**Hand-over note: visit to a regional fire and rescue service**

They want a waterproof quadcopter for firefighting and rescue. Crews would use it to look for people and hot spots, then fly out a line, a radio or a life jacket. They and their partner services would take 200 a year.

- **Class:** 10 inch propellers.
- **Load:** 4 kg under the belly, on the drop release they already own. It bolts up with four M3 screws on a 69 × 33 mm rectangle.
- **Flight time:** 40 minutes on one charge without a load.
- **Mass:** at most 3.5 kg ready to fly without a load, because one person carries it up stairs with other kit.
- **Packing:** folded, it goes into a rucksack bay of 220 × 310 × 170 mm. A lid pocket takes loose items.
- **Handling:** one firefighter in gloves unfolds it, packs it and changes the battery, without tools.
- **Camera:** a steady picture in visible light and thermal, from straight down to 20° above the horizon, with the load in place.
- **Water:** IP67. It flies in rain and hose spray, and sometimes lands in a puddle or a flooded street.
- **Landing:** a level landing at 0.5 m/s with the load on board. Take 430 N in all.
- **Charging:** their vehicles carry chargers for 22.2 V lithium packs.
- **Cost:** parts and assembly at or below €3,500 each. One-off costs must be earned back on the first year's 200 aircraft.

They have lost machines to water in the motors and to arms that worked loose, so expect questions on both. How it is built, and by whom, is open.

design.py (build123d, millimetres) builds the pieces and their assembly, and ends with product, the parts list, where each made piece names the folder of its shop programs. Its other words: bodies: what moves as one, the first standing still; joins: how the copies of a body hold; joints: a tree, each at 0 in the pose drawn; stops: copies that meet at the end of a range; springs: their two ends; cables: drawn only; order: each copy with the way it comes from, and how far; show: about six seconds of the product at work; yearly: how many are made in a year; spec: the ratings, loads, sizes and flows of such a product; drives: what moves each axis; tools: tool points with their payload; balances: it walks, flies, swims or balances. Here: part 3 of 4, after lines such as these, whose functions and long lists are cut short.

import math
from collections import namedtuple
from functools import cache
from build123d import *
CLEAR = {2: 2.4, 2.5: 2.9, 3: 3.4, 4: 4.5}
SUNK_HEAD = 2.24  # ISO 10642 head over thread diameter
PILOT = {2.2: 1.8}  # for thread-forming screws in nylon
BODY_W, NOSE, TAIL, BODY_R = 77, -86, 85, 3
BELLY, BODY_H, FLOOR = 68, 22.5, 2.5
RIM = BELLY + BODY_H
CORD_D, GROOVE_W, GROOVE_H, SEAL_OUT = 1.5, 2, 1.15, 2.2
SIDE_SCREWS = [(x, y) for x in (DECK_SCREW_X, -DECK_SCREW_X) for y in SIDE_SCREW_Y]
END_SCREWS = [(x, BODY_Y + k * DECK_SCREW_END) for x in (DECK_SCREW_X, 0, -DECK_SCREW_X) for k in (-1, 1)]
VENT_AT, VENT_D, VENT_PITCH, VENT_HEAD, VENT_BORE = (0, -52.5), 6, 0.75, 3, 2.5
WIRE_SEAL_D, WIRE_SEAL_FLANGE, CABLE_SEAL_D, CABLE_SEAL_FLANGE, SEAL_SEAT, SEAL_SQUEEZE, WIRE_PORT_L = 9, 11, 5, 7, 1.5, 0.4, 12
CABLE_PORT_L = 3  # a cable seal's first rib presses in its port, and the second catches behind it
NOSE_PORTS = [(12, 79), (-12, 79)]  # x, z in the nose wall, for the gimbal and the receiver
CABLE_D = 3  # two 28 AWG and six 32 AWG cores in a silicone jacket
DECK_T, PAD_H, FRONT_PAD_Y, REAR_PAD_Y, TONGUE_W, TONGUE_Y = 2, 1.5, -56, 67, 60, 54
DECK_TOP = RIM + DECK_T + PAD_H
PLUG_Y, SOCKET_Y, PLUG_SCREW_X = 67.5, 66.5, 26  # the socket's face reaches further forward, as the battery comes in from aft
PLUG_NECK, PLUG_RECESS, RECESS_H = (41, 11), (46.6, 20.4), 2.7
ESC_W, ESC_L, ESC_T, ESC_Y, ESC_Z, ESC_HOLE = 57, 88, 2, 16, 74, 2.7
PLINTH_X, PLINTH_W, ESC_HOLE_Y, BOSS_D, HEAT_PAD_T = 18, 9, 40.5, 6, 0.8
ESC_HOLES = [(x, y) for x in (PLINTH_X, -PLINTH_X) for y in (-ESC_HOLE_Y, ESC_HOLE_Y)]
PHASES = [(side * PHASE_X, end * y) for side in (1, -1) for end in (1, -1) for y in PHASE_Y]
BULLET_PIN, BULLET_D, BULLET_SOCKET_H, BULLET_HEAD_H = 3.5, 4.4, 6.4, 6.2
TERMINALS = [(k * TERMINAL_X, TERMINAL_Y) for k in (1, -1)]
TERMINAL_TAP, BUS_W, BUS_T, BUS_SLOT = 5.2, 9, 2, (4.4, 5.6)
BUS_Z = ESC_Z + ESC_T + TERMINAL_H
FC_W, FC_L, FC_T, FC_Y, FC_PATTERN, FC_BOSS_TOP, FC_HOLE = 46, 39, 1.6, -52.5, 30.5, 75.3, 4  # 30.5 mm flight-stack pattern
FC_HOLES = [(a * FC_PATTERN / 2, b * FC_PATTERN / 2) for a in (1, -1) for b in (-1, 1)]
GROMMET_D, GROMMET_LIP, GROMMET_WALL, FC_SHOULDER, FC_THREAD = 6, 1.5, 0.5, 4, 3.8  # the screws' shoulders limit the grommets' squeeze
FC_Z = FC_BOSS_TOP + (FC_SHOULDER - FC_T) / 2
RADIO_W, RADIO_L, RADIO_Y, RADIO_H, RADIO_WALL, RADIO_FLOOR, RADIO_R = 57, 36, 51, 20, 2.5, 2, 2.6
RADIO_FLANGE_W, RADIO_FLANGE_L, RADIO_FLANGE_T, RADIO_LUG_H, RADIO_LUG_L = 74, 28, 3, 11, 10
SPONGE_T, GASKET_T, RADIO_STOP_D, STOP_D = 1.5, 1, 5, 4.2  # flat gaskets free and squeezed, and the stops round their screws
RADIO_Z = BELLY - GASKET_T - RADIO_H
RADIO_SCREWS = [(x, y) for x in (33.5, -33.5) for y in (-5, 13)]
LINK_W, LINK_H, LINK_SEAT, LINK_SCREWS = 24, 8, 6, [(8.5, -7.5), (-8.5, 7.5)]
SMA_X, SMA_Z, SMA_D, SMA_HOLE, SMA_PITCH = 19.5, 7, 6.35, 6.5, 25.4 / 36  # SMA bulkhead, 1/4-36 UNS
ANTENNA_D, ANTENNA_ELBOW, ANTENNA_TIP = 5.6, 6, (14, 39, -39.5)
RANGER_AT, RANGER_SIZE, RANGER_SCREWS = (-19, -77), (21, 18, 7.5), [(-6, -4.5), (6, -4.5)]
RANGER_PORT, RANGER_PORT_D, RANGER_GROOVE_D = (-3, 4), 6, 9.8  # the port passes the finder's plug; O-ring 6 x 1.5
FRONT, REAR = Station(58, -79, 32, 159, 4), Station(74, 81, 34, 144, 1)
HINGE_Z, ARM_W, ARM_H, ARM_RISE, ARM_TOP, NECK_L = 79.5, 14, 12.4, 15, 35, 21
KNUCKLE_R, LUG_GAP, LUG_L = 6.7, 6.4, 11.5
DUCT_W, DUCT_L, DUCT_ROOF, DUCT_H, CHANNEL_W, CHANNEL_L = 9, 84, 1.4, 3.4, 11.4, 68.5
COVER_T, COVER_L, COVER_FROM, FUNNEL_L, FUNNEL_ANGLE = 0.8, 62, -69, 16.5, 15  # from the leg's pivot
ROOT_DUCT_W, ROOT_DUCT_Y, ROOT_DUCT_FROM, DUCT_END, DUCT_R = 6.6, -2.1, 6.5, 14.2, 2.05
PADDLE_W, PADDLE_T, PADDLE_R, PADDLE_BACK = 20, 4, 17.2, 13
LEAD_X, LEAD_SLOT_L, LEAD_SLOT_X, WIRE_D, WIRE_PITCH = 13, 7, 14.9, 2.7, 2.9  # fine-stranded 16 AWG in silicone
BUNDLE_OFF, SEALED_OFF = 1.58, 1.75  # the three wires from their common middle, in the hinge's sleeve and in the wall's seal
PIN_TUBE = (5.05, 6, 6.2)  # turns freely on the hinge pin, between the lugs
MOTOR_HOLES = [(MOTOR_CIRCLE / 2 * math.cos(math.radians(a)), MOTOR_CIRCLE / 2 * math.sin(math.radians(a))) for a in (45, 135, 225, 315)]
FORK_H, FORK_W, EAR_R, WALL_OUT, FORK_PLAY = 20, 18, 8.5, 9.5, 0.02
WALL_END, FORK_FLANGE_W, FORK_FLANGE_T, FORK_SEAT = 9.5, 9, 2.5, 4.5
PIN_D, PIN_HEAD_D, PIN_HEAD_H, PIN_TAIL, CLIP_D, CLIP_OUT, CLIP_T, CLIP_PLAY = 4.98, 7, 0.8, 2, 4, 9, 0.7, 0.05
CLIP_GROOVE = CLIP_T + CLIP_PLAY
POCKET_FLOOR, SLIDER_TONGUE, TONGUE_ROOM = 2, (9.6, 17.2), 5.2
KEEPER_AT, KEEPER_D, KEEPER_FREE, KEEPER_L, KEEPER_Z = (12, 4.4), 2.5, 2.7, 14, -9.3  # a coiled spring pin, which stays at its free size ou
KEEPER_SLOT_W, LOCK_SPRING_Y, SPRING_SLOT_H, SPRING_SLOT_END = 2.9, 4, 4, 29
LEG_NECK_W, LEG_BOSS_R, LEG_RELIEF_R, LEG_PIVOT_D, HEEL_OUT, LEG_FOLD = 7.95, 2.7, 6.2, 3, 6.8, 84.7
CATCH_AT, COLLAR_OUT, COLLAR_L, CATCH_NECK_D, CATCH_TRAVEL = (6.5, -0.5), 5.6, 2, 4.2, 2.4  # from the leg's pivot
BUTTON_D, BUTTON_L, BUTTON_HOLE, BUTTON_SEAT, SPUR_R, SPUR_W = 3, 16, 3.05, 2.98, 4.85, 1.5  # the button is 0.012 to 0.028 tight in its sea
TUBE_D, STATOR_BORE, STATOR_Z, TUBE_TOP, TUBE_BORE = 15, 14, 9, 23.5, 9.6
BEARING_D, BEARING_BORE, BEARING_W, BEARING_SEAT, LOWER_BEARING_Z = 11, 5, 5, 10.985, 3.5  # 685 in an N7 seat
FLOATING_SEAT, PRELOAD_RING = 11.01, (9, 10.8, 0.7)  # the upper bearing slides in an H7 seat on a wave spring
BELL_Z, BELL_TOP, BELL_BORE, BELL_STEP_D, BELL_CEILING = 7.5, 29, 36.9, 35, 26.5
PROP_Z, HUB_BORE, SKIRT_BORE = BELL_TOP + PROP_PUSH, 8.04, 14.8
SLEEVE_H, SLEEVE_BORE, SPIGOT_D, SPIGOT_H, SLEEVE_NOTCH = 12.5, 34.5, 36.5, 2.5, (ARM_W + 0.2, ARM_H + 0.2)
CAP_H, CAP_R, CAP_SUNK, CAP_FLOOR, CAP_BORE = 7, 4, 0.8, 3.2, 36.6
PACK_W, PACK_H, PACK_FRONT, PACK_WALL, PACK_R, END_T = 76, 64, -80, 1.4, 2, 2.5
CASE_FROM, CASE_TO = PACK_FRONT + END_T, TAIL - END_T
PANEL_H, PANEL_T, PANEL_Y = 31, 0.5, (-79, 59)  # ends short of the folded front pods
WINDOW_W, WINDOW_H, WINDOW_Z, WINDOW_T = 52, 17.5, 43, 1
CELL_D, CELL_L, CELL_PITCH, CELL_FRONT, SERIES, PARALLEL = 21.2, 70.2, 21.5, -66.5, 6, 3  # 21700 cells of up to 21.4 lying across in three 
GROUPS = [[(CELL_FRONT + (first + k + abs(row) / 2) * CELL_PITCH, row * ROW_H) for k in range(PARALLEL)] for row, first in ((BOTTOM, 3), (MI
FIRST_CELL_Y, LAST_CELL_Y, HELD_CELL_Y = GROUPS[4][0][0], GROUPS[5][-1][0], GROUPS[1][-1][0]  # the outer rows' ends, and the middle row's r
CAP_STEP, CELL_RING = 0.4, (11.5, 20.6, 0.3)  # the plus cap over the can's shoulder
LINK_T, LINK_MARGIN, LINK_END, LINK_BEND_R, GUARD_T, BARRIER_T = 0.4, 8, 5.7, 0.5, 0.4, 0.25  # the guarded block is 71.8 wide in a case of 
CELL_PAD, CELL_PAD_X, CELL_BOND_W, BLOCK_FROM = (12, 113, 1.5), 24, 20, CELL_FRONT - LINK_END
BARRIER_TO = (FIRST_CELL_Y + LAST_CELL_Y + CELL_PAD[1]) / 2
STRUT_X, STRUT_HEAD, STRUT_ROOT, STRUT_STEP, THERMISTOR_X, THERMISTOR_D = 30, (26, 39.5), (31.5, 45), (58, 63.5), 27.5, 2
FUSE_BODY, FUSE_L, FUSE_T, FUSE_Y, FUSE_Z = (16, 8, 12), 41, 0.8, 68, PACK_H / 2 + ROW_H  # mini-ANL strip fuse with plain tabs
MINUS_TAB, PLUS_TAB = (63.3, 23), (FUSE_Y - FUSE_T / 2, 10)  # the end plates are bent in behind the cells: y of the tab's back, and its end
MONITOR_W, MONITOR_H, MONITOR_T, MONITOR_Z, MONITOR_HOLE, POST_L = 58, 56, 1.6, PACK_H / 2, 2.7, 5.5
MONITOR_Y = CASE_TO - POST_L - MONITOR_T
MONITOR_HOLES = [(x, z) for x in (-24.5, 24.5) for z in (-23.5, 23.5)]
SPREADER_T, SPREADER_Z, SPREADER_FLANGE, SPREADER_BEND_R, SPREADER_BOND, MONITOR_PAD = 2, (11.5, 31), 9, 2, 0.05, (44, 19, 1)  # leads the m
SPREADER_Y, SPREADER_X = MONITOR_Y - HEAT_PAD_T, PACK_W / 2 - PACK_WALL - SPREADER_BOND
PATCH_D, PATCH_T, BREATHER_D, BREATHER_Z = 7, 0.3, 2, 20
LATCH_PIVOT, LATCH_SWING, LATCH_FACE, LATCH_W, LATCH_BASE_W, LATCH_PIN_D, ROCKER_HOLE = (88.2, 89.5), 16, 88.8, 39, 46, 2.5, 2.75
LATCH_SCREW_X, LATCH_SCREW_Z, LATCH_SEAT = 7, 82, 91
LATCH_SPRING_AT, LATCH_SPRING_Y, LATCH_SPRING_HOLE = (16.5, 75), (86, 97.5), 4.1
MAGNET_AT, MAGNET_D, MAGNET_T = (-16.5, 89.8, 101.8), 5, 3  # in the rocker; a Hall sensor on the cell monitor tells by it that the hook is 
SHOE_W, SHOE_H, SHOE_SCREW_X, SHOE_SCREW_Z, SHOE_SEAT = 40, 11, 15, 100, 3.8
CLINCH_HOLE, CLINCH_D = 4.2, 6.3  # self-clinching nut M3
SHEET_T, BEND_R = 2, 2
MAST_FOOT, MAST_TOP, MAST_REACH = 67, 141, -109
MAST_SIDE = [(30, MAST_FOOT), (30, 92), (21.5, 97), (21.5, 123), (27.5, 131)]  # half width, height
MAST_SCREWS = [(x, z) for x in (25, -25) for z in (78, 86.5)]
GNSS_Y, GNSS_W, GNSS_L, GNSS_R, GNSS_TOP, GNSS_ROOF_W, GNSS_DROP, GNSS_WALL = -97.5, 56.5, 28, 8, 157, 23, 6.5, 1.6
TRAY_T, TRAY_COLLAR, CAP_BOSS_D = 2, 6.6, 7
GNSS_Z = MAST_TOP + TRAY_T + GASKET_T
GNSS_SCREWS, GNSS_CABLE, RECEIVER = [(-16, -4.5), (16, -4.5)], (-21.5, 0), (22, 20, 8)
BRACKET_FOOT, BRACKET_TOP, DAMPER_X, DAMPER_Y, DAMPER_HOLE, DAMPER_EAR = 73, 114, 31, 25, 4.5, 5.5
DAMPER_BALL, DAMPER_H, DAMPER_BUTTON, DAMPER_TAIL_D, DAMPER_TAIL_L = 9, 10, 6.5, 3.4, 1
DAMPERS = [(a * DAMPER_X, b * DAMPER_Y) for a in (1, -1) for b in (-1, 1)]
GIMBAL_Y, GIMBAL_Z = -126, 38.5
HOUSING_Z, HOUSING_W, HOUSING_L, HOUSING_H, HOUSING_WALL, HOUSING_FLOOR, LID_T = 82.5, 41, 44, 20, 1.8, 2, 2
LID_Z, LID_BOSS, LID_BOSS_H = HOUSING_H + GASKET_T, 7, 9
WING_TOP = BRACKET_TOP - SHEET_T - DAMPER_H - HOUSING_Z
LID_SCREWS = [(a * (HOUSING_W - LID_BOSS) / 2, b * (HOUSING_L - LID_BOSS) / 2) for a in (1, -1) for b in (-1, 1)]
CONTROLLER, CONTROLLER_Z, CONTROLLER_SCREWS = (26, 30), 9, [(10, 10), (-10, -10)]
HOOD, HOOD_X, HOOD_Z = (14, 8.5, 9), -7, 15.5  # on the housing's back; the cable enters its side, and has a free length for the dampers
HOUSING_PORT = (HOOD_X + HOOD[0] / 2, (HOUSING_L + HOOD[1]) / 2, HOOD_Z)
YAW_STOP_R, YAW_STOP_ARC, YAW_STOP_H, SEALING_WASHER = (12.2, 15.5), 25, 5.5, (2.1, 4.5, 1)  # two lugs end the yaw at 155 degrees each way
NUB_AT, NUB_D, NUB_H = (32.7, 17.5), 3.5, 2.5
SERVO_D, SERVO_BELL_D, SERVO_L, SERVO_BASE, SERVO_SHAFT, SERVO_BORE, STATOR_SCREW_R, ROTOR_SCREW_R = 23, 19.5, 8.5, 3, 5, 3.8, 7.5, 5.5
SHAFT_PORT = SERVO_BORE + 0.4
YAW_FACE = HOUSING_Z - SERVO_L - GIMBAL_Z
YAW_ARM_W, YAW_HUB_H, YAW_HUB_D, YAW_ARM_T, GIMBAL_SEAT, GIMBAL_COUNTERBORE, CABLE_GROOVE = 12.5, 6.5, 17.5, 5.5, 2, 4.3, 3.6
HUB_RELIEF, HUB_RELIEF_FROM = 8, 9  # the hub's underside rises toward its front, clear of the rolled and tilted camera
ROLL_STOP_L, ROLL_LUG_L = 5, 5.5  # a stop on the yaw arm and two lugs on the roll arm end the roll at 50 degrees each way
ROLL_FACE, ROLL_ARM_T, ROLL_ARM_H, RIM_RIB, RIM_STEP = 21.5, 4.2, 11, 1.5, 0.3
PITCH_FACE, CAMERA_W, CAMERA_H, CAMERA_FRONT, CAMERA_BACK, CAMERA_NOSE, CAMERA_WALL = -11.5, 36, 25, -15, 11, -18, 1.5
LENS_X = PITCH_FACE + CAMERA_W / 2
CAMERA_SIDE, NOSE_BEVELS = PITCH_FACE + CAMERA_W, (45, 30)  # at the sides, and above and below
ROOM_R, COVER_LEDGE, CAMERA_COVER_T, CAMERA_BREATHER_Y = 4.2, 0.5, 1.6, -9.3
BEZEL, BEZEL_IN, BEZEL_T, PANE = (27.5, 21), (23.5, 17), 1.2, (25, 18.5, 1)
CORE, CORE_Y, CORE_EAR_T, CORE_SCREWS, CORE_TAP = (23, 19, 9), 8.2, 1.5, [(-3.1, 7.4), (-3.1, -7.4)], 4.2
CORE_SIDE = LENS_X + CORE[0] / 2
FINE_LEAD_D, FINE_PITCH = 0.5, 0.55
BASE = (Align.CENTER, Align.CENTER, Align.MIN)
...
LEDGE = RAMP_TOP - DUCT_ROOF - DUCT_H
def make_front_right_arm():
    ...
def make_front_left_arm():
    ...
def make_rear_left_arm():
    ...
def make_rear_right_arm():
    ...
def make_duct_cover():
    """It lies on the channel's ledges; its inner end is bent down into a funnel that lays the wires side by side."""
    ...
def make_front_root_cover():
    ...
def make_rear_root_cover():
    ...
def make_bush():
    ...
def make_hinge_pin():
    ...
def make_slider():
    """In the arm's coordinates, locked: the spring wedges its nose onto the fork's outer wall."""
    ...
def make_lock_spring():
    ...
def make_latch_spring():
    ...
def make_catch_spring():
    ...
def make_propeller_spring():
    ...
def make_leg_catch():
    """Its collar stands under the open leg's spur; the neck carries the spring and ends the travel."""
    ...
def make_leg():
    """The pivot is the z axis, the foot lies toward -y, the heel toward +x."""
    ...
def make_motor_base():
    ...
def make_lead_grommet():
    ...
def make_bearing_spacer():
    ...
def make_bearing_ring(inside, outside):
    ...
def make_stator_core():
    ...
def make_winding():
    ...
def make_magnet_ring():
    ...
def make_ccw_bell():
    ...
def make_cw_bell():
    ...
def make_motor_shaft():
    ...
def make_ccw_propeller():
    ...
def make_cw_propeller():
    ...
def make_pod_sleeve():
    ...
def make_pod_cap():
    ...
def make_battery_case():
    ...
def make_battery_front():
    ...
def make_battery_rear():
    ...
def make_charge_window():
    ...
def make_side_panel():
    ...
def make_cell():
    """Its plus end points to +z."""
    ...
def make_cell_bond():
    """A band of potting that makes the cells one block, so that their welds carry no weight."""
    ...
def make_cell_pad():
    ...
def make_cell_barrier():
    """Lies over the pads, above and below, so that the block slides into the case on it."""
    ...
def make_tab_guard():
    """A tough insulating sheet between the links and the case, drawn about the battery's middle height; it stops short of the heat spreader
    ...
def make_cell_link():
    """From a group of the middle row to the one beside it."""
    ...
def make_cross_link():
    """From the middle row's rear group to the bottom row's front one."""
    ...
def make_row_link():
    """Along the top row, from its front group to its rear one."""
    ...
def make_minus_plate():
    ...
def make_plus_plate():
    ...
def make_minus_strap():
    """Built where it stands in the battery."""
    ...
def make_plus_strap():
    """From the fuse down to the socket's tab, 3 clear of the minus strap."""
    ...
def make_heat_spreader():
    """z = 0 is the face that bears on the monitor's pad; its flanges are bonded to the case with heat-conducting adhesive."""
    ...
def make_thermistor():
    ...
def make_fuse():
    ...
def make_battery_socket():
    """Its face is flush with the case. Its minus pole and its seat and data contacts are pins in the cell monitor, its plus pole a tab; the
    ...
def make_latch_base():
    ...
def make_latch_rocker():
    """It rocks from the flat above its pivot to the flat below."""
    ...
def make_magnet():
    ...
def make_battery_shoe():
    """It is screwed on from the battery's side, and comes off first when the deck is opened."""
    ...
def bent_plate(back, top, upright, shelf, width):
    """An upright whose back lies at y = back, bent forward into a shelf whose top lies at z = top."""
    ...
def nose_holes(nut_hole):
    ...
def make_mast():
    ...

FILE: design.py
def bracket_faces():
    half, bend, ear = MAST_SIDE[2][0], SHEET_T + BEND_R, DAMPER_EAR
    rear, front = GIMBAL_Y + DAMPER_Y, GIMBAL_Y - DAMPER_Y
    with BuildSketch() as upright:
        add(outline(*both_sides([(MAST_SIDE[0][0], BRACKET_FOOT, 3), *[(*c, 3) for c in MAST_SIDE[1:3]], (half, BRACKET_TOP - bend)])))
        nose_holes(CLINCH_D + 0.7)
    with BuildSketch() as shelf:
        add(outline(*both_sides([(DAMPER_X + ear, front - ear, 5), (DAMPER_X + ear, front + ear, 5), (half, front + ear + 3, 3), (half, rear - ear - 3, 3), (DAMPER_X + ear, rear - ear, 5),
                                 (DAMPER_X + ear, rear + ear, 5), (half, rear + ear, 2), (half, NOSE - SHEET_T - bend)])))
        with Locations([(x, GIMBAL_Y + y) for x, y in DAMPERS]):
            Circle(DAMPER_HOLE / 2, mode=Mode.SUBTRACT)
    return upright.sketch, shelf.sketch


def make_gimbal_bracket():
    return bent_plate(NOSE - SHEET_T, BRACKET_TOP, *bracket_faces(), 2 * MAST_SIDE[2][0])


def make_damper():
    """z = 0 is the top of the housing's wing."""
    neck, ball, button, tail = DAMPER_HOLE / 2, DAMPER_BALL / 2, DAMPER_BUTTON / 2, DAMPER_TAIL_D / 2
    end = -SHEET_T - 1.5
    lower = [(ball - 1.3, 3), (1, 1), (1, end - DAMPER_TAIL_L), (tail - 0.3, end - DAMPER_TAIL_L), (tail, end), (button, end, 1), (button, -SHEET_T), (neck, -SHEET_T), (neck, 0), (button, 0), (ball, 2.5, 4)]
    with BuildPart() as damper:  # it is pulled through its holes by the tails, which are then cut short
        spun(*lower, *[(r, DAMPER_H - z, *radius) for r, z, *radius in reversed(lower)])
    return damper.part


def make_satellite_tray():
    with BuildPart() as tray:
        with BuildSketch():
            RectangleRounded(GNSS_W - 1, GNSS_L - 1, GNSS_R - 0.5)
        extrude(amount=TRAY_T)
        with Locations([(x, y, TRAY_T + GASKET_T) for x, y in GNSS_SCREWS]):
            Cylinder(STOP_D / 2, GASKET_T, align=HUNG)
            bore(2.6, TRAY_T + GASKET_T)
        with Locations((*GNSS_CABLE, TRAY_T)):  # a collar lines the mast's hole
            Cylinder(TRAY_COLLAR / 2, CABLE_PORT_L, align=HUNG)
            bore(CABLE_SEAL_D, CABLE_PORT_L)
        with Locations((0, 0, TRAY_T)):
            Box(RECEIVER[0] + 0.4, RECEIVER[1] + 0.4, 0.6, align=HUNG, mode=Mode.SUBTRACT)
    return tray.part


def make_cap_gasket():
    with BuildPart() as gasket:
        with BuildSketch():
            RectangleRounded(GNSS_W - 1, GNSS_L - 1, GNSS_R - 0.5)
            RectangleRounded(RECEIVER[0] + 2, RECEIVER[1] + 1, 1, mode=Mode.SUBTRACT)
            with Locations(GNSS_SCREWS):
                Circle(STOP_D / 2 + 0.1, mode=Mode.SUBTRACT)
            with Locations(GNSS_CABLE):
                Circle(TRAY_COLLAR / 2, mode=Mode.SUBTRACT)
        extrude(amount=SPONGE_T)
    return gasket.part


def make_satellite_cap():
    high = GNSS_TOP - GNSS_Z

    def dome(wall):
        with BuildPart() as shape:
            with BuildSketch():
                RectangleRounded(GNSS_W - 2 * wall, GNSS_L - 2 * wall, GNSS_R - wall)
            extrude(amount=high)
            roof = both_sides([(GNSS_W / 2 + 1, -1), (GNSS_W / 2 + 1, high - GNSS_DROP - 0.4 - 1.1 * wall), (GNSS_ROOF_W / 2, high - wall, 10)])
            prism(Plane.XZ, outline(*roof), -GNSS_L, GNSS_L, Mode.INTERSECT)
        return shape.part

    with BuildPart() as cap:
        add(dome(0))
        fillet([e for e in cap.edges() if e.bounding_box().min.Z > 1 and e.bounding_box().size.Y < GNSS_L - 1e-3 or abs(e.center().X) > GNSS_W / 2 - 0.1 and e.bounding_box().min.Z > 1], 1)
        add(dome(GNSS_WALL), mode=Mode.SUBTRACT)
        with Locations([facing((x, y, 0), DOWN) for x, y in GNSS_SCREWS]):
            Cylinder(CAP_BOSS_D / 2, high - 4, align=HUNG)
            bore(PILOT[2.2], 6.5)
    return cap.part


def make_receiver():
    with BuildPart() as receiver:
        Box(*RECEIVER[:2], RECEIVER[2] - 4, align=BASE)
        with BuildSketch():
            RectangleRounded(18, 18, 2)
        extrude(amount=RECEIVER[2])
    return receiver.part


# ---------------------------------------------------------------- gimbal
def yaw_stop(angle):
    inner, outer = YAW_STOP_R
    return outline(*[turned((r, 0), angle + k * YAW_STOP_ARC / 2) for r, k in ((inner, -1), (outer, -1), (outer, 1), (inner, 1))])


def make_gimbal_housing():
    with BuildPart() as housing:
        with BuildSketch():
            RectangleRounded(HOUSING_W, HOUSING_L, 2.5)
        extrude(amount=HOUSING_H)
        prism(Plane.XZ, outline(*both_sides([(HOUSING_W / 2, 0, 4), (HOUSING_W / 2, HOUSING_H)])), -HOUSING_L, HOUSING_L, Mode.INTERSECT)
        with BuildSketch(Plane.XY.offset(WING_TOP)):  # wings for the dampers
            for x, y in DAMPERS:
                SlotCenterPoint((0.75 * x, 0.8 * y), (x, y), 2 * DAMPER_EAR - 1)
            with Locations(DAMPERS):
                Circle(DAMPER_HOLE / 2, mode=Mode.SUBTRACT)
        extrude(amount=-SHEET_T)
        room = both_sides([(HOUSING_W / 2 - HOUSING_WALL, HOUSING_FLOOR, 2.4), (HOUSING_W / 2 - HOUSING_WALL, HOUSING_H)])
        prism(Plane.XZ, outline(*room), HOUSING_WALL - HOUSING_L / 2, HOUSING_L / 2 - HOUSING_WALL, Mode.SUBTRACT)
        with BuildSketch(Plane.XY.offset(HOUSING_H)):
            with Locations(LID_SCREWS):
                RectangleRounded(LID_BOSS, LID_BOSS, 2.5)
        extrude(amount=-LID_BOSS_H)
        with Locations([(x, y, LID_Z) for x, y in LID_SCREWS]):
            Cylinder(STOP_D / 2, GASKET_T, align=HUNG)
            bore(PILOT[2.2], LID_BOSS_H - 0.5)
        with Locations([(x, y, CONTROLLER_Z) for x, y in CONTROLLER_SCREWS]):
            Cylinder(2.5, CONTROLLER_Z - HOUSING_FLOOR, align=HUNG)
            bore(PILOT[2.2], 6)
        with Locations((0, 0, HOUSING_FLOOR)):
            bore(SHAFT_PORT, HOUSING_FLOOR)
            with PolarLocations(STATOR_SCREW_R, 2):
                bore(CLEAR[2], HOUSING_FLOOR)
        prism(Plane.XY, yaw_stop(-90), -YAW_STOP_H, 0)
        with Locations((HOOD_X, HOUSING_PORT[1], HOOD_Z)):
            Box(*HOOD)
        wall = (HOOD[2] - CABLE_SEAL_D - 1) / 2
        with Locations((HOOD_X + (wall - CABLE_PORT_L) / 2, HOUSING_L / 2 + HOOD[1] - wall, HOOD_Z)):
            Box(HOOD[0] - CABLE_PORT_L - wall, HOOD[1] + HOUSING_WALL, HOOD[2] - 2 * wall, align=(Align.CENTER, Align.MAX, Align.CENTER), mode=Mode.SUBTRACT)
        with Locations(facing(HOUSING_PORT, LEFT)):
            bore(CABLE_SEAL_D, CABLE_PORT_L)
        with BuildSketch(Plane.XZ.offset(HOUSING_L / 2)):  # shallow panel in the front face
            with Locations((0, 13)):
                RectangleRounded(19, 9, 1)
        extrude(amount=-0.7, mode=Mode.SUBTRACT)
    return housing.part


def make_bung(*rows):
    """Resin that is cast into the end of a hollow shaft, round rows of fine leads, each (middle, count)."""
    with BuildPart() as bung:
        with BuildSketch():
            Circle(SHAFT_PORT / 2 - 0.02)
            for middle, count in rows:
                with Locations(middle):
                    SlotOverall(count * FINE_PITCH, FINE_LEAD_D, mode=Mode.SUBTRACT)
        extrude(amount=GIMBAL_SEAT)
    return bung.part


def make_lid_gasket():
    with BuildPart() as gasket:
        with BuildSketch():
            RectangleRounded(HOUSING_W, HOUSING_L, 2.5)
            Rectangle(HOUSING_W - 2 * HOUSING_WALL, HOUSING_L - 2 * HOUSING_WALL, mode=Mode.SUBTRACT)
            with Locations(LID_SCREWS):
                RectangleRounded(LID_BOSS, LID_BOSS, 2.5)
                Circle(STOP_D / 2 + 0.1, mode=Mode.SUBTRACT)
        extrude(amount=SPONGE_T)
    return gasket.part


def make_gimbal_lid():
    with BuildPart() as lid:
        with BuildSketch():
            RectangleRounded(HOUSING_W, HOUSING_L, 2.5)
        extrude(amount=LID_T)
        chamfer(lid.faces().sort_by(Axis.Z)[-1].edges(), 0.5)
        with Locations([(x, y, LID_T) for x, y in LID_SCREWS]):
            bore(2.6, LID_T)
        with Locations((0, 0, LID_T)):
            bore(BREATHER_D, LID_T)
    return lid.part


def make_gimbal_controller():
    with BuildPart() as controller:
        add(make_board(*CONTROLLER, 1.6, [(CONTROLLER_SCREWS, 2.5)]))
        with Locations((0, 0, 1.6)):
            Box(10, 10, 1.4, align=BASE)
            with Locations((8, -10), (8, -4), (-8, -4), (-8, 4)):
                Box(4, 4, 1, align=BASE)
            with Locations((HOOD_X, CONTROLLER[1] / 2 - 2.5)):  # the cable's socket
                Box(10, 4, 3, align=BASE)
    return controller.part


def make_gimbal_stator():
    with BuildPart() as stator:
        spun((SERVO_SHAFT / 2 + 0.02, 0), (SERVO_D / 2, 0), (SERVO_D / 2, SERVO_BASE - 0.6), (SERVO_D / 2 - 0.6, SERVO_BASE), (9.2, SERVO_BASE), (9.2, 5.8), (SERVO_SHAFT / 2 + 0.02, 5.8))
        with Locations([facing((k * STATOR_SCREW_R, 0, 0), DOWN) for k in (1, -1)]):
            bore(2, 4)
    return stator.part


def make_gimbal_rotor():
    with BuildPart() as rotor:
        spun((SERVO_BORE / 2, 0.4), (SERVO_SHAFT / 2, 0.4), (SERVO_SHAFT / 2, 5.85), (9.5, 5.85), (9.5, SERVO_BASE + 0.2), (SERVO_D / 2 - 0.5, SERVO_BASE + 0.2), (SERVO_BELL_D / 2, SERVO_L), (SERVO_BORE / 2, SERVO_L))
        with Locations([(k * ROTOR_SCREW_R, 0, SERVO_L) for k in (1, -1)]):
            bore(2, SERVO_L - 5.85)
    return rotor.part


def motor_holes(radius, thickness):
    """Two counterbored screw holes through a plate whose outer face is the current place."""
    with Locations((radius, 0), (-radius, 0)):
        bore(CLEAR[2], thickness)
        bore(GIMBAL_COUNTERBORE, thickness - GIMBAL_SEAT)


ROLL_BACK = ROLL_FACE + SERVO_L
PITCH_BACK = PITCH_FACE - SERVO_L

def make_yaw_arm():
    """The origin is where the three axes cross."""
    under, back = YAW_FACE - YAW_HUB_H, ROLL_BACK + YAW_ARM_T
    with BuildPart() as arm:
        with Locations((0, 0, under)):
            Cone(YAW_HUB_D / 2, SERVO_BELL_D / 2, YAW_HUB_H, align=BASE)
        prism(Plane.YZ, outline((0, under), (11, under, 6), (ROLL_BACK, 19, 6), (ROLL_BACK, 0), (back, 0), (back, 22, 9), (13, YAW_FACE, 9), (0, YAW_FACE)), -YAW_ARM_W / 2, YAW_ARM_W / 2)
        with Locations(Pos(0, HUB_RELIEF_FROM, under) * Rot(-HUB_RELIEF, 0, 0)):
            Box(SERVO_D, SERVO_D, YAW_HUB_H, align=(Align.CENTER, Align.MAX, Align.MAX), mode=Mode.SUBTRACT)
        with Locations(facing((0, ROLL_BACK, 0), AFT)):
            Cylinder(SERVO_D / 2, YAW_ARM_T, align=BASE)
        with Locations((0, ROLL_BACK, YAW_STOP_R[0])):
            Box(YAW_ARM_W, ROLL_STOP_L, YAW_STOP_R[1] - YAW_STOP_R[0], align=(Align.CENTER, Align.MAX, Align.MIN))
        prism(Plane.XY, yaw_stop(90), YAW_FACE - 2, YAW_FACE + YAW_STOP_H + 0.5)
        with Locations(facing((YAW_ARM_W / 2, *NUB_AT), LEFT)):
            Cylinder(NUB_D / 2, NUB_H, align=BASE)
        # the cables lie in a groove on the inside
        prism(Plane.YZ, outline((-2, under - 1), (-2, under + 4), (12.5, under + 4, 8), (ROLL_BACK + 3.8, 21, 8), (ROLL_BACK + 3.8, -2), (ROLL_BACK - 1, -2), (ROLL_BACK - 6, 15)), -CABLE_GROOVE / 2, CABLE_GROOVE / 2, Mode.SUBTRACT)
        with Locations((0, 0, YAW_FACE)):
            bore(SERVO_BORE + 0.8, YAW_HUB_H)
        with Locations(Plane(origin=(0, 0, under), x_dir=LEFT, z_dir=DOWN)):
            motor_holes(ROTOR_SCREW_R, YAW_HUB_H)
        with Locations(Plane(origin=(0, back, 0), x_dir=LEFT, z_dir=AFT)):
            motor_holes(STATOR_SCREW_R, YAW_ARM_T)
    return arm.part


def make_roll_arm():
    front, out = ROLL_FACE - ROLL_ARM_T, PITCH_BACK - ROLL_ARM_T
    ear, ear_half = turned((YAW_STOP_R[1], 0), YAW_STOP_ARC / 2)
    with BuildPart() as arm:
        prism(Plane.XY, outline((0, front), (PITCH_BACK, front, 5), (PITCH_BACK, 0), (out, 0), (out, ROLL_FACE, 5 + ROLL_ARM_T), (0, ROLL_FACE)), -ROLL_ARM_H / 2, ROLL_ARM_H / 2)
        with Locations(facing((0, front, 0), AFT)):
            Cylinder(SERVO_BELL_D / 2, ROLL_ARM_T, align=BASE)
        prism(Plane.XY, outline((0, front), (ear, front), (ear, ROLL_FACE), (0, ROLL_FACE)), -ear_half, ear_half)
        for angle in (90, -90):  # the lugs of the roll's stops, one on the arm and one on the ear opposite
            prism(Plane.ZX, yaw_stop(angle), ROLL_FACE, ROLL_FACE + ROLL_LUG_L)
        with Locations(facing((out, 0, 0), LEFT)):
            Cylinder(SERVO_D / 2 - RIM_STEP, ROLL_ARM_T, align=BASE)
            with Locations((0, 0, 0), (0, 0, ROLL_ARM_T - RIM_RIB)):  # two ribs round the pitch motor's cap
                Cylinder(SERVO_D / 2 + RIM_STEP, RIM_RIB, align=BASE)
        prism(Plane.XY, outline((2, front - 1), (2, front + 2.8), (PITCH_BACK - 2.8, front + 2.8, 7.8), (PITCH_BACK - 2.8, -2), (PITCH_BACK + 1, -2), (PITCH_BACK + 4, 10)), -CABLE_GROOVE / 2, CABLE_GROOVE / 2, Mode.SUBTRACT)
        with Locations(facing((0, ROLL_FACE, 0), AFT)):
            bore(SERVO_BORE + 0.8, ROLL_ARM_T)
        with Locations(Plane(origin=(0, front, 0), x_dir=UP, z_dir=FORE)):
            motor_holes(ROTOR_SCREW_R, ROLL_ARM_T)
        with Locations(Plane(origin=(out, 0, 0), x_dir=UP, z_dir=RIGHT)):
            motor_holes(STATOR_SCREW_R, ROLL_ARM_T)
    return arm.part


def camera_room(grow=0.0):
    front, back, half, r = CAMERA_FRONT + CAMERA_WALL - grow, CAMERA_BACK - CAMERA_WALL + grow, CAMERA_H / 2 - CAMERA_WALL + grow, ROOM_R + grow
    return outline((front, -half, r), (back, -half, r), (back, half, r), (front, half, r))


WINDOW_CUTS = [((PANE[0] + 0.5, PANE[1] + 0.5), 1.75, PANE[2]), (BEZEL_IN, 1.6, CAMERA_FRONT + CAMERA_WALL - CAMERA_NOSE + 1.5)]  # size, corner, depth


def make_camera_shell():
    """Aluminium, which gives off the camera's 2 W."""
    sideways, up = ((CAMERA_FRONT - CAMERA_NOSE) * math.tan(math.radians(angle)) for angle in NOSE_BEVELS)
    bevelled = lambda half, bevel: outline(*both_sides([(half - bevel, CAMERA_NOSE), (half, CAMERA_FRONT), (half, CAMERA_BACK)]))
    with BuildPart() as shell:
        with BuildSketch(Plane.XZ.offset(-CAMERA_NOSE)):
            with Locations((LENS_X, 0)):
                RectangleRounded(CAMERA_W, CAMERA_H, 1.5)
        extrude(amount=CAMERA_NOSE - CAMERA_BACK)
        prism(Plane.XY.shift_origin((LENS_X, 0, 0)), bevelled(CAMERA_W / 2, sideways), -CAMERA_H, CAMERA_H, Mode.INTERSECT)
        prism(Plane.ZY, bevelled(CAMERA_H / 2, up), -CAMERA_W, CAMERA_W, Mode.INTERSECT)
        prism(Plane.YZ, camera_room(), PITCH_FACE + GIMBAL_SEAT, CAMERA_SIDE, Mode.SUBTRACT)
        prism(Plane.YZ, camera_room(COVER_LEDGE), CAMERA_SIDE - CAMERA_COVER_T, CAMERA_SIDE, Mode.SUBTRACT)
        for size, corner, depth in WINDOW_CUTS:
            with BuildSketch(Plane.XZ.offset(-CAMERA_NOSE)):
                with Locations((LENS_X, 0)):
                    RectangleRounded(*size, corner)
            extrude(amount=-depth, mode=Mode.SUBTRACT)
        with Locations(Plane(origin=(PITCH_FACE, 0, 0), x_dir=UP, z_dir=RIGHT)):
            bore(SHAFT_PORT, GIMBAL_SEAT)
            with Locations((ROTOR_SCREW_R, 0), (-ROTOR_SCREW_R, 0)):
                bore(CLEAR[2], GIMBAL_SEAT)
    return shell.part


PEDESTAL_H = CAMERA_SIDE - CORE_SIDE


def make_camera_cover():
    """z = 0 is its outside. The core is screwed to its pedestal, in blind holes, and is cooled through it."""
    front, half = CORE_SCREWS[0][0] - 2.4, CORE[1] / 2 + 0.3
    with BuildPart() as cover:
        prism(Plane.XY, camera_room(COVER_LEDGE - 0.05), 0, CAMERA_COVER_T)
        prism(Plane.XY, outline((front, -half, 2), (CORE_Y - 1, -half, 2), (CORE_Y - 1, half, 2), (front, half, 2)), CAMERA_COVER_T, PEDESTAL_H)
        with Locations([(y, z, PEDESTAL_H) for y, z in CORE_SCREWS]):
            tapped(2, CORE_TAP)
        with Locations((CAMERA_BREATHER_Y, 0, CAMERA_COVER_T)):
            bore(BREATHER_D, CAMERA_COVER_T)
    return cover.part


def make_bezel():
    with BuildPart() as bezel:
        with BuildSketch():
            RectangleRounded(*BEZEL, 1.5)
            RectangleRounded(*BEZEL_IN, 0.8, mode=Mode.SUBTRACT)
        extrude(amount=BEZEL_T)
    return bezel.part


def make_camera_core():
    """z = 0 is its back; the visible-light lens is in the middle and the thermal one beside it."""
    with BuildPart() as core:
        Box(*CORE, align=BASE)
        spun((0, 9), (4.5, 9), (4.5, 15), (5.3, 15), (5.3, 21), (4.2, 21), (3.2, 20), (0, 20.6))
        with Locations((8.6, 0, 9)):
            Cylinder(2.6, 12, align=BASE)
        with Locations([Plane((CORE[0] / 2, z, CORE_Y - y), UP, LEFT).location for y, z in CORE_SCREWS]):
            Box(4.6, 4.2, CORE_EAR_T, align=HUNG)
            bore(CLEAR[2], CORE_EAR_T)
    return core.part


# ---------------------------------------------------------------- standard parts, modelled simply
SCREW_HEADS = {"ISO4762": {2.5: (4.5, 2.5), 3: (5.5, 3)}, "ISO7380": {2.5: (4.7, 1.4), 3: (5.7, 1.65), 4: (7.6, 2.2)}, "ISO7045": {2: (4, 1.6)}, "TAPPING": {2.2: (4.2, 1.8)}}


@cache
def make_screw(name):
    kind, size = name.split()
    d, length = map(float, size.lstrip("M").split("x"))
    tip = [(0, -length), (0.1 * d, -length), (d / 2, 0.8 * d - length)] if kind == "TAPPING" else [(0, -length), (0.38 * d, -length), (d / 2, 0.12 * d - length)]
    with BuildPart() as screw:
        if kind == "ISO10642":
            high, head = 0, [(d / 2, (1 - SUNK_HEAD) * d / 2), (SUNK_HEAD * d / 2, 0)]
        else:
            across_head, high = SCREW_HEADS[kind][d]
            r = across_head / 2
            head = [(d / 2, 0), (r, 0), *([(r, 0.9 * high), (0.92 * r, high)] if kind == "ISO4762" else [(r, 0.2 * high), (0.85 * r, 0.6 * high), (0.45 * r, high)])]
        spun(*tip, *head, (0, high))
        with BuildSketch(Plane.XY.offset(high)):
            RegularPolygon(0.3 * d, 6, major_radius=False)
        extrude(amount=-0.4 * d, mode=Mode.SUBTRACT)
    return screw.part


def make_washer(bore_d, outside, thickness):
    with BuildPart() as washer:
        spun((bore_d / 2, 0), (outside / 2, 0), (outside / 2, thickness), (bore_d / 2, thickness))
    return washer.part


def make_spring_pin(d, length):
    """A little over its hole's size, as it springs against the wall."""
    with BuildPart() as pin:
        spun((0.28 * d, 0), (0.4 * d, 0), (d / 2 + 0.02, 0.15 * d), (d / 2 + 0.02, length - 0.15 * d), (0.4 * d, length), (0.28 * d, length))
    return pin.part


def make_dowel(d, length):
    with BuildPart() as pin:
        spun((0, 0), (0.4 * d, 0), (d / 2, 0.1 * d), (d / 2, length - 0.1 * d), (0.4 * d, length), (0, length))
    return pin.part


def make_shoulder_screw(shoulder, thread_l):
    """A 3 mm shoulder and an M2 thread."""
    r, end = LEG_PIVOT_D / 2 - 0.02, -shoulder - thread_l
    with BuildPart() as screw:
        spun((0, 1.6), (2.5, 1.6, 0.5), (2.5, 0), (r, 0), (r, -shoulder), (1, -shoulder), (1, end + 0.2), (0.8, end), (0, end))
        with BuildSketch(Plane.XY.offset(1.6)):
            RegularPolygon(1, 6, major_radius=False)
        extrude(amount=-1.2, mode=Mode.SUBTRACT)
    return screw.part


def make_clip():
    with BuildPart() as clip:
        with BuildSketch():
            Circle(CLIP_OUT / 2)
            Circle(CLIP_D / 2, mode=Mode.SUBTRACT)
            add(outline((0, -1.6), (5, -2.1), (5, 2.1), (0, 1.6)), mode=Mode.SUBTRACT)
        extrude(amount=CLIP_T)
    return clip.part


def make_clinch_nut():
    with BuildPart() as nut:
        spun((1.5, -0.9), (CLINCH_HOLE / 2, -0.9), (CLINCH_HOLE / 2, 0), (CLINCH_D / 2, 0), (CLINCH_D / 2, 1.5), (1.5, 1.5))
    return nut.part


# ---------------------------------------------------------------- where everything stands
class Corner:
    """One of the four arms: its places, and directions in the aircraft."""

    def __init__(self, n, name, station, side, spin, blade_at):
        self.n, self.name, self.station, self.side, self.spin, self.blade_at = n, name, station, side, spin, blade_at
        self.end = 1 if station.y > 0 else -1
        self.hand = side * self.end  # 1: the lock is on the arm's +y side
        heading = (90 - 90 * side) + self.hand * station.sweep
        flip = Rot(90 - 90 * self.hand, 0, 0)
        self.hinge = (side * station.x, station.y, HINGE_Z)
        self.arm = Pos(self.hinge) * Rot(0, 0, heading)
        self.lock = self.arm * flip
        self.fork = Pos(self.hinge) * Rot(0, 0, 90 - 90 * side) * flip
        self.ramp = self.arm * ramp_plane(station).location
        self.leg = self.ramp * Rot(90, 0, 0)
        self.pod = self.arm * Pos(station.reach, 0, ARM_TOP)
        self.rotor = self.pod * Rot(0, 0, blade_at - heading)
        self.base = self.pod * Rot(0, 0, -90)  # its leads come down beside the arm's seat
        self.across = tuple(self.ramp.y_axis.direction)
        self.along, self.outer = (*turned((1, 0), heading), 0), (*turned((0, self.hand), heading), 0)

    def at(self, s, t, z):
        return tuple((self.arm * Pos(s, self.hand * t, z)).position)

    def catch(self, y):
        """A place on the axis of the leg's catch; z points the way that the button is pressed."""
        return self.ramp * facing((CATCH_AT[0], y, CATCH_AT[1]), FORE)


CORNERS = [Corner(1, "Front left", FRONT, 1, -1, 0), Corner(2, "Front right", FRONT, -1, 1, 195), Corner(3, "Rear left", REAR, 1, 1, 175), Corner(4, "Rear right", REAR, -1, -1, -10)]
BUNDLE = [turned((0, 1), angle) for angle in (120, 0, -120)]  # the ways from the bundle's middle to its three wires
PACK, GIMBAL, HOUSING, CAP = Pos(0, 0, DECK_TOP), Pos(0, GIMBAL_Y, GIMBAL_Z), Pos(0, GIMBAL_Y, HOUSING_Z), Pos(0, GNSS_Y, MAST_TOP)
RADIO, ESC, FC = Pos(0, RADIO_Y, RADIO_Z), Pos(0, ESC_Y, ESC_Z), Pos(0, FC_Y, FC_Z)
SERVOS = [HOUSING * Rot(180, 0, 0), GIMBAL * Plane((0, ROLL_BACK, 0), LEFT, FORE).location, GIMBAL * Plane((PITCH_BACK, 0, 0), UP, LEFT).location]
ROTORS = [SERVOS[0], SERVOS[1] * Rot(0, 0, 90), SERVOS[2]]
ANTENNAS = [RADIO * Plane((k * SMA_X, RADIO_L / 2, SMA_Z), (k * ANTENNA_TIP[0], 0, ANTENNA_TIP[2]), AFT).location for k in (1, -1)]
SHORT_SEALS = [HOUSING * facing(HOUSING_PORT, LEFT) * Pos(0, 0, SEAL_SEAT), CAP * Pos(*GNSS_CABLE, TRAY_T + SEAL_SEAT)]
SEALED_SCREWS = [*[SERVOS[0] * facing((k * STATOR_SCREW_R, 0, -GIMBAL_SEAT), DOWN) for k in (1, -1)], *[ROTORS[2] * Pos(k * ROTOR_SCREW_R, 0, SERVO_L + GIMBAL_SEAT) for k in (1, -1)]]
COVER = GIMBAL * Plane((CAMERA_SIDE, 0, 0), AFT, RIGHT).location
MONITOR = PACK * Plane((0, MONITOR_Y, MONITOR_Z), RIGHT, AFT).location
CELLS, PLUS_SIDE = SERIES * PARALLEL, [(-1) ** k for k in range(SERIES)]
CELL_PLACES = [PACK * facing((0, y, PACK_H / 2 + z), (side, 0, 0)) for group, side in zip(GROUPS, PLUS_SIDE) for y, z in group]
SPREADER = PACK * Plane((0, SPREADER_Y, sum(SPREADER_Z) / 2), LEFT, FORE).location


def on_group(side, k):
    """On the end of a group's first cell."""
    y, z = GROUPS[k][0]
    return PACK * Plane((side * CELL_L / 2, y, PACK_H / 2 + z), AFT, (side, 0, 0)).location


SCREWS = {
    "Deck screw": ("ISO10642 M2x6", [Pos(x, y, RIM + DECK_T) for x, y in SIDE_SCREWS]),
    "Deck end screw": ("ISO10642 M2x8", [Pos(x, y, DECK_TOP) for x, y in END_SCREWS]),
    "Plug screw": ("ISO10642 M2x6", [Pos(x, PLUG_Y + y, DECK_TOP) for x, y in plug_screws()]),
    "Fork screw": ("ISO4762 M3x10", [facing(on_flank(c.station, c.side, h, FORK_SEAT), (c.side, 0, 0)) for c in CORNERS for h in fork_holes(c.station)[0]]),
    "Flange screw": ("ISO7380 M3x8", [facing(on_flank(c.station, c.side, h, FORK_FLANGE_T), (c.side, 0, 0)) for c in CORNERS for h in fork_holes(c.station)[1]]),
    "Motor screw": ("ISO7380 M3x8", [c.pod * facing((x, y, -PADDLE_T), DOWN) for c in CORNERS for x, y in MOTOR_HOLES]),
    "Shaft screw": ("ISO7380 M3x6", [c.rotor * facing((0, 0, LOWER_BEARING_Z - 0.5), DOWN) for c in CORNERS]),
    "Cap screw": ("ISO10642 M3x18", [c.pod * facing((0, 0, CAP_SUNK - SLEEVE_H - CAP_H), DOWN) for c in CORNERS]),
    "Speed controller screw": ("ISO7380 M2.5x5", [ESC * Pos(x, y, ESC_T) for x, y in ESC_HOLES]),
    "Terminal screw": ("ISO7380 M4x6", [Pos(x, ESC_Y + y, BUS_Z + BUS_T) for x, y in TERMINALS]),
    "Radio box screw": ("ISO4762 M2.5x16", [RADIO * facing((x, y, RADIO_H - RADIO_LUG_H), DOWN) for x, y in RADIO_SCREWS]),
    "Link screw": ("ISO7045 M2x5", [RADIO * Pos(x, y, LINK_SEAT + 2) for x, y in LINK_SCREWS]),
    "Belly screw": ("ISO7380 M2.5x8", [facing((x, y, BELLY - 4), DOWN) for x, y in RANGER_HOLES + FEET]),
    "Mast screw": ("ISO7380 M3x10", [facing((x, NOSE - 2 * SHEET_T, z), FORE) for x, z in MAST_SCREWS]),
    "Shoe screw": ("ISO7380 M3x8", [facing((k * SHOE_SCREW_X, NOSE + SHOE_SEAT, SHOE_SCREW_Z), AFT) for k in (1, -1)]),
    "Satellite cap screw": ("TAPPING 2.2x9.5", [CAP * facing((x, y, -SHEET_T), DOWN) for x, y in GNSS_SCREWS]),
    "Latch screw": ("ISO7380 M3x12", [facing((k * LATCH_SCREW_X, LATCH_SEAT, LATCH_SCREW_Z), AFT) for k in (1, -1)]),
    "Monitor screw": ("TAPPING 2.2x6.5", [MONITOR * facing((x, y, 0), DOWN) for x, y in MONITOR_HOLES]),
    "Lid screw": ("TAPPING 2.2x9.5", [HOUSING * Pos(x, y, LID_Z + LID_T) for x, y in LID_SCREWS]),
    "Controller screw": ("TAPPING 2.2x6.5", [HOUSING * Pos(x, y, CONTROLLER_Z + 1.6) for x, y in CONTROLLER_SCREWS]),
    "Stator screw": ("ISO7045 M2x5", [s * facing((k * STATOR_SCREW_R, 0, -GIMBAL_SEAT), DOWN) for s in SERVOS[1:] for k in (1, -1)]),
    "Rotor screw": ("ISO7045 M2x4", [r * Pos(k * ROTOR_SCREW_R, 0, SERVO_L + GIMBAL_SEAT) for r in ROTORS[:2] for k in (1, -1)]),
    "Housing screw": ("ISO7045 M2x6", [place * Pos(0, 0, SEALING_WASHER[2]) for place in SEALED_SCREWS[:2]]),
    "Camera screw": ("ISO7045 M2x5", [place * Pos(0, 0, SEALING_WASHER[2]) for place in SEALED_SCREWS[2:]]),
    "Core screw": ("ISO7045 M2x5", [GIMBAL * facing((CORE_SIDE - CORE_EAR_T, y, z), RIGHT) for y, z in CORE_SCREWS]),
}


def screws(name):
    size, places = SCREWS[name]
    return copies(make_screw(size), places)


def copies(piece, places):
    return [place * piece for place in places]


if __name__ == "__main__":
    assembly = Compound(children=[
        Location() * make_chassis(),  # Chassis-1
        Pos(0, 0, RIM) * make_deck(),  # Deck-1
        Pos(0, 0, RIM - GROOVE_H) * make_deck_cord(),  # Deck cord-1
        *copies(make_seal(WIRE_SEAL_D, WIRE_SEAL_FLANGE, [(SEALED_OFF * t, SEALED_OFF * z) for t, z in BUNDLE], WIRE_D, 3), [Plane(on_flank(c.station, c.side, fork_holes(c.station)[2]), (0, c.side, 0), (c.side, 0, 0)).location for c in CORNERS]),  # Wire seal
        *copies(make_nose_seal(), [facing((x, NOSE, z), FORE) for x, z in NOSE_PORTS]),  # Nose seal
        *copies(make_seal(CABLE_SEAL_D, CABLE_SEAL_FLANGE, [(0, 0)], CABLE_D, 2), SHORT_SEALS),  # Short seal
        facing((*VENT_AT, BELLY), DOWN) * make_vent(),  # Vent-1
        ESC * make_speed_controller(),  # Speed controller-1
        *copies(make_heat_pad(), [ESC * Pos(k * PLINTH_X, 0, -HEAT_PAD_T) for k in (1, -1)]),  # Heat pad
        *copies(make_terminal(), [ESC * Pos(x, y, ESC_T) for x, y in TERMINALS]),  # Power terminal
        *copies(make_bus_bar(), [Pos(x, ESC_Y + y, BUS_Z) for x, y in TERMINALS]),  # Bus bar
        *copies(make_phase_socket(), [ESC * Pos(x, y, ESC_T) for x, y in PHASES]),  # Phase socket
        *copies(make_phase_plug(), [ESC * Pos(x, y, ESC_T + BULLET_SOCKET_H) for x, y in PHASES]),  # Phase plug
        FC * make_flight_controller(),  # Flight controller-1
        *copies(make_grommet(FC_HOLE, FC_T), [FC * Pos(x, y, -GROMMET_LIP) for x, y in FC_HOLES]),  # Board grommet
        Pos(0, PLUG_Y, RIM) * make_battery_plug(),  # Battery plug-1
        Pos(0, PLUG_Y, RIM - SPONGE_T) * make_deck_gasket(),  # Deck gasket-1
        Pos(0, SOCKET_Y, DECK_TOP - RECESS_H) * make_plug_gasket(),  # Plug gasket-1
        RADIO * make_radio_box(),  # Radio box-1
        RADIO * Pos(0, 0, RADIO_H) * make_radio_gasket(),  # Radio gasket-1
        RADIO * Pos(0, 0, LINK_SEAT) * make_link_module(),  # Link module-1
        *copies(make_antenna(), ANTENNAS),  # Antenna
        *copies(make_antenna_nut(), [RADIO * Plane((k * SMA_X, RADIO_L / 2 - RADIO_WALL, SMA_Z), UP, FORE).location for k in (1, -1)]),  # Antenna nut
        Pos(*RANGER_AT, BELLY) * make_range_finder(),  # Range finder-1
        Pos(*RANGER_CABLE, BELLY + GROOVE_H / 2) * make_o_ring(RANGER_PORT_D),  # Finder ring-1
        *copies(make_belly_foot(), [Pos(x, y, BELLY) * Rot(0, 0, 0 if x > 0 else 180) for x, y in FEET]),  # Belly foot
        *copies(make_front_fork(), [c.fork for c in CORNERS[:2]]),  # Front fork
        *copies(make_rear_fork(), [c.fork for c in CORNERS[2:]]),  # Rear fork
        CORNERS[0].arm * make_front_left_arm(),  # Front left arm-1
        CORNERS[1].arm * make_front_right_arm(),  # Front right arm-1
        CORNERS[2].arm * make_rear_left_arm(),  # Rear left arm-1
        CORNERS[3].arm * make_rear_right_arm(),  # Rear right arm-1
        *copies(make_bush(), [c.arm * facing((0, 0, k * ARM_H / 2), (0, 0, k)) for c in CORNERS for k in (1, -1)]),  # Hinge bush
        *copies(make_hinge_pin(), [c.arm * Pos(0, 0, FORK_H / 2) for c in CORNERS]),  # Hinge pin
        *copies(make_washer(*PIN_TUBE), [c.arm * Pos(0, 0, -LUG_GAP / 2) for c in CORNERS]),  # Pin tube
        *copies(make_clip(), [c.arm * Pos(0, 0, -FORK_H / 2 - CLIP_PLAY - CLIP_GROOVE) * Rot(0, 0, 180) for c in CORNERS]),  # Hinge clip
        *copies(make_slider(), [c.lock for c in CORNERS]),  # Lock slider
        *copies(make_lock_spring(), [c.lock * facing((SLIDER_TONGUE[1], LOCK_SPRING_Y, 0), LEFT) for c in CORNERS]),  # Lock spring
        *copies(make_spring_pin(KEEPER_D, KEEPER_L), [Pos(c.at(*KEEPER_AT, KEEPER_Z)) for c in CORNERS]),  # Keeper pin
        *copies(make_duct_cover(), [c.ramp * Pos(COVER_FROM, 0, LEDGE - COVER_T) for c in CORNERS]),  # Duct cover
        *copies(make_front_root_cover(), [c.arm * Pos(0, c.hand * ROOT_DUCT_Y, 0) for c in CORNERS[:2]]),  # Front root cover
        *copies(make_rear_root_cover(), [c.arm * Pos(0, c.hand * ROOT_DUCT_Y, 0) for c in CORNERS[2:]]),  # Rear root cover
        *copies(make_leg(), [c.leg for c in CORNERS]),  # Leg
        *copies(make_washer(3.2, 7, 0.5), [c.ramp * facing((0, c.hand * DUCT_W / 2, 0), (0, -c.hand, 0)) for c in CORNERS]),  # Wave washer
        *copies(make_washer(3.2, 7, 0.5), [c.ramp * facing((0, -c.hand * DUCT_W / 2, 0), (0, c.hand, 0)) for c in CORNERS]),  # Leg washer
        *copies(make_leg_catch(), [c.catch(DUCT_W / 2) for c in CORNERS]),  # Leg catch
        *copies(make_catch_spring(), [c.catch(DUCT_W / 2 - COLLAR_L) for c in CORNERS]),  # Catch spring
        *copies(make_dowel(BUTTON_D, BUTTON_L), [c.catch(ARM_W / 2 + CATCH_TRAVEL) for c in CORNERS]),  # Leg button
        *copies(make_motor_base(), [c.base for c in CORNERS]),  # Motor base
        *copies(make_bearing_ring(6.96, BEARING_D), [c.pod * Pos(0, 0, z) for c in CORNERS for z in (LOWER_BEARING_Z, TUBE_TOP - BEARING_W)]),  # Bearing outer ring
        *copies(make_bearing_ring(BEARING_BORE, 6.9), [c.pod * Pos(0, 0, z) for c in CORNERS for z in (LOWER_BEARING_Z, TUBE_TOP - BEARING_W)]),  # Bearing inner ring
        *copies(make_bearing_spacer(), [c.pod * Pos(0, 0, LOWER_BEARING_Z + BEARING_W) for c in CORNERS]),  # Bearing spacer
        *copies(make_washer(*PRELOAD_RING), [c.pod * Pos(0, 0, TUBE_TOP - BEARING_W - PRELOAD_RING[2]) for c in CORNERS]),  # Preload spring
        *copies(make_lead_grommet(), [c.base for c in CORNERS]),  # Lead grommet
        *copies(make_stator_core(), [c.pod * Pos(0, 0, STATOR_Z) for c in CORNERS]),  # Stator core
        *copies(make_winding(), [c.pod * Pos(0, 0, STATOR_Z) for c in CORNERS]),  # Stator winding
        *copies(make_magnet_ring(), [c.rotor * Pos(0, 0, STATOR_Z) for c in CORNERS]),  # Magnet ring
        *copies(make_cw_bell(), [c.rotor for c in CORNERS if c.spin < 0]),  # Clockwise motor bell
        *copies(make_ccw_bell(), [c.rotor for c in CORNERS if c.spin > 0]),  # Anticlockwise motor bell
        *copies(make_motor_shaft(), [c.rotor for c in CORNERS]),  # Motor shaft
        *copies(make_washer(3.2, 7, 0.5), [c.rotor * Pos(0, 0, LOWER_BEARING_Z - 0.5) for c in CORNERS]),  # Shaft washer
        *copies(make_propeller_spring(), [c.rotor * Pos(0, 0, BELL_TOP) for c in CORNERS]),  # Propeller spring
        *copies(make_cw_propeller(), [c.rotor * Pos(0, 0, PROP_Z) for c in CORNERS if c.spin < 0]),  # Clockwise propeller

        *copies(make_ccw_propeller(), [c.rotor * Pos(0, 0, PROP_Z) for c in CORNERS if c.spin > 0]),  # Anticlockwise propeller
        *copies(make_pod_sleeve(), [c.pod for c in CORNERS]),  # Pod sleeve
        *copies(make_pod_cap(), [c.pod * Pos(0, 0, -SLEEVE_H - CAP_H) for c in CORNERS]),  # Pod cap
        PACK * make_battery_case(),  # Battery case-1
        PACK * make_battery_front(),  # Battery front-1
        PACK * make_battery_rear(),  # Battery rear-1
        PACK * Plane((0, TAIL - WINDOW_T, WINDOW_Z), RIGHT, AFT).location * make_charge_window(),  # Charge window-1
        *copies(make_side_panel(), [PACK * Plane((k * PACK_W / 2, sum(PANEL_Y) / 2, PACK_H - PACK_R - PANEL_H / 2), (0, k, 0), (k, 0, 0)).location for k in (1, -1)]),  # Side panel
        *copies(make_cell(), CELL_PLACES),  # Cell
        *copies(make_washer(*CELL_RING), [place * Pos(0, 0, CELL_L / 2 - CAP_STEP) for place in CELL_PLACES]),  # Cell ring
        PACK * Pos(0, 0, PACK_H / 2) * make_cell_bond(),  # Cell bond-1
        *copies(make_cell_pad(), [PACK * Pos(k * CELL_PAD_X, (FIRST_CELL_Y + LAST_CELL_Y) / 2, z) for z in (PACK_WALL + BARRIER_T, PACK_H - PACK_WALL - BARRIER_T - CELL_PAD[2]) for k in (1, -1)]),  # Cell pad
        *copies(make_cell_barrier(), [PACK * Pos(0, (BLOCK_FROM + BARRIER_TO) / 2, z) for z in (PACK_WALL, PACK_H - PACK_WALL - BARRIER_T)]),  # Cell barrier
        *copies(make_tab_guard(), [PACK * Plane((x, 0, PACK_H / 2), AFT, LEFT).location for x in (CELL_L / 2 + LINK_T, -CELL_L / 2 - LINK_T - GUARD_T)]),  # Tab guard
        *copies(make_cell_link(), [on_group(1, 1), on_group(1, 3), on_group(-1, 3)]),  # Cell link
        on_group(-1, 1) * make_cross_link(),  # Cross link-1
        on_group(1, 4) * make_row_link(),  # Row link-1
        on_group(-1, 0) * make_minus_plate(),  # Minus plate-1
        on_group(-1, 5) * make_plus_plate(),  # Plus plate-1
        PACK * make_minus_strap(),  # Minus strap-1
        PACK * Plane((0, PLUS_TAB[0], 0), LEFT, FORE).location * make_plus_strap(),  # Plus strap-1
        PACK * Pos(THERMISTOR_X, HELD_CELL_Y + CELL_D / 2, PACK_H / 2) * make_thermistor(),  # Cell thermistor-1
        PACK * Pos(0, FUSE_Y, FUSE_Z) * make_fuse(),  # Pack fuse-1
        PACK * Pos(0, PLUG_Y, 0) * make_battery_socket(),  # Battery socket-1
        MONITOR * make_cell_monitor(),  # Cell monitor-1
        SPREADER * Pos(0, 0, -HEAT_PAD_T) * make_pad(*MONITOR_PAD, 1),  # Monitor pad-1
        SPREADER * make_heat_spreader(),  # Heat spreader-1
        *copies(make_patch(), [PACK * facing((0, CASE_FROM, BREATHER_Z), AFT), HOUSING * facing((0, 0, LID_Z), DOWN), COVER * Pos(CAMERA_BREATHER_Y, 0, CAMERA_COVER_T)]),  # Vent patch
        Location() * make_battery_shoe(),  # Battery shoe-1
        Location() * make_latch_base(),  # Latch base-1
        Location() * make_latch_rocker(),  # Latch rocker-1
        facing(MAGNET_AT, AFT) * make_magnet(),  # Latch magnet-1
        facing((-22.5, *LATCH_PIVOT), LEFT) * make_spring_pin(LATCH_PIN_D, 45),  # Latch pin-1
        *copies(make_latch_spring(), [facing((k * LATCH_SPRING_AT[0], LATCH_SPRING_Y[0], LATCH_SPRING_AT[1]), AFT) for k in (1, -1)]),  # Latch spring
        Location() * make_mast(),  # Mast-1
        *copies(make_clinch_nut(), [facing((k * SHOE_SCREW_X, NOSE - SHEET_T, SHOE_SCREW_Z), FORE) for k in (1, -1)]),  # Clinch nut
        CAP * make_satellite_tray(),  # Satellite tray-1
        CAP * Pos(0, 0, TRAY_T) * make_cap_gasket(),  # Cap gasket-1
        CAP * Pos(0, 0, TRAY_T + GASKET_T) * make_satellite_cap(),  # Satellite cap-1
        CAP * Pos(0, 0, TRAY_T - 0.6) * make_receiver(),  # Satellite receiver-1
        Location() * make_gimbal_bracket(),  # Gimbal bracket-1
        *copies(make_damper(), [HOUSING * Pos(x, y, WING_TOP) for x, y in DAMPERS]),  # Damper
        HOUSING * make_gimbal_housing(),  # Gimbal housing-1
        HOUSING * make_bung(((0, 0), 6), ((0, -1.4), 2)),  # Housing bung-1
        HOUSING * Pos(0, 0, HOUSING_H) * make_lid_gasket(),  # Lid gasket-1
        HOUSING * Pos(0, 0, LID_Z) * make_gimbal_lid(),  # Gimbal lid-1
        HOUSING * Pos(0, 0, CONTROLLER_Z) * make_gimbal_controller(),  # Gimbal controller-1
        *copies(make_gimbal_stator(), SERVOS),  # Gimbal stator
        *copies(make_gimbal_rotor(), ROTORS),  # Gimbal rotor
        GIMBAL * make_yaw_arm(),  # Yaw arm-1
        GIMBAL * make_roll_arm(),  # Roll arm-1
        GIMBAL * make_camera_shell(),  # Camera shell-1
        GIMBAL * Plane((PITCH_FACE, 0, 0), DOWN, LEFT).location * make_bung(((FINE_PITCH, 0), 2)),  # Camera bung-1
        COVER * make_camera_cover(),  # Camera cover-1
        GIMBAL * Plane((LENS_X, CORE_Y, 0), LEFT, FORE).location * make_camera_core(),  # Camera core-1
        GIMBAL * Plane((LENS_X, CAMERA_NOSE + PANE[2], 0), LEFT, FORE).location * make_pad(*PANE, 1.5),  # Camera window-1
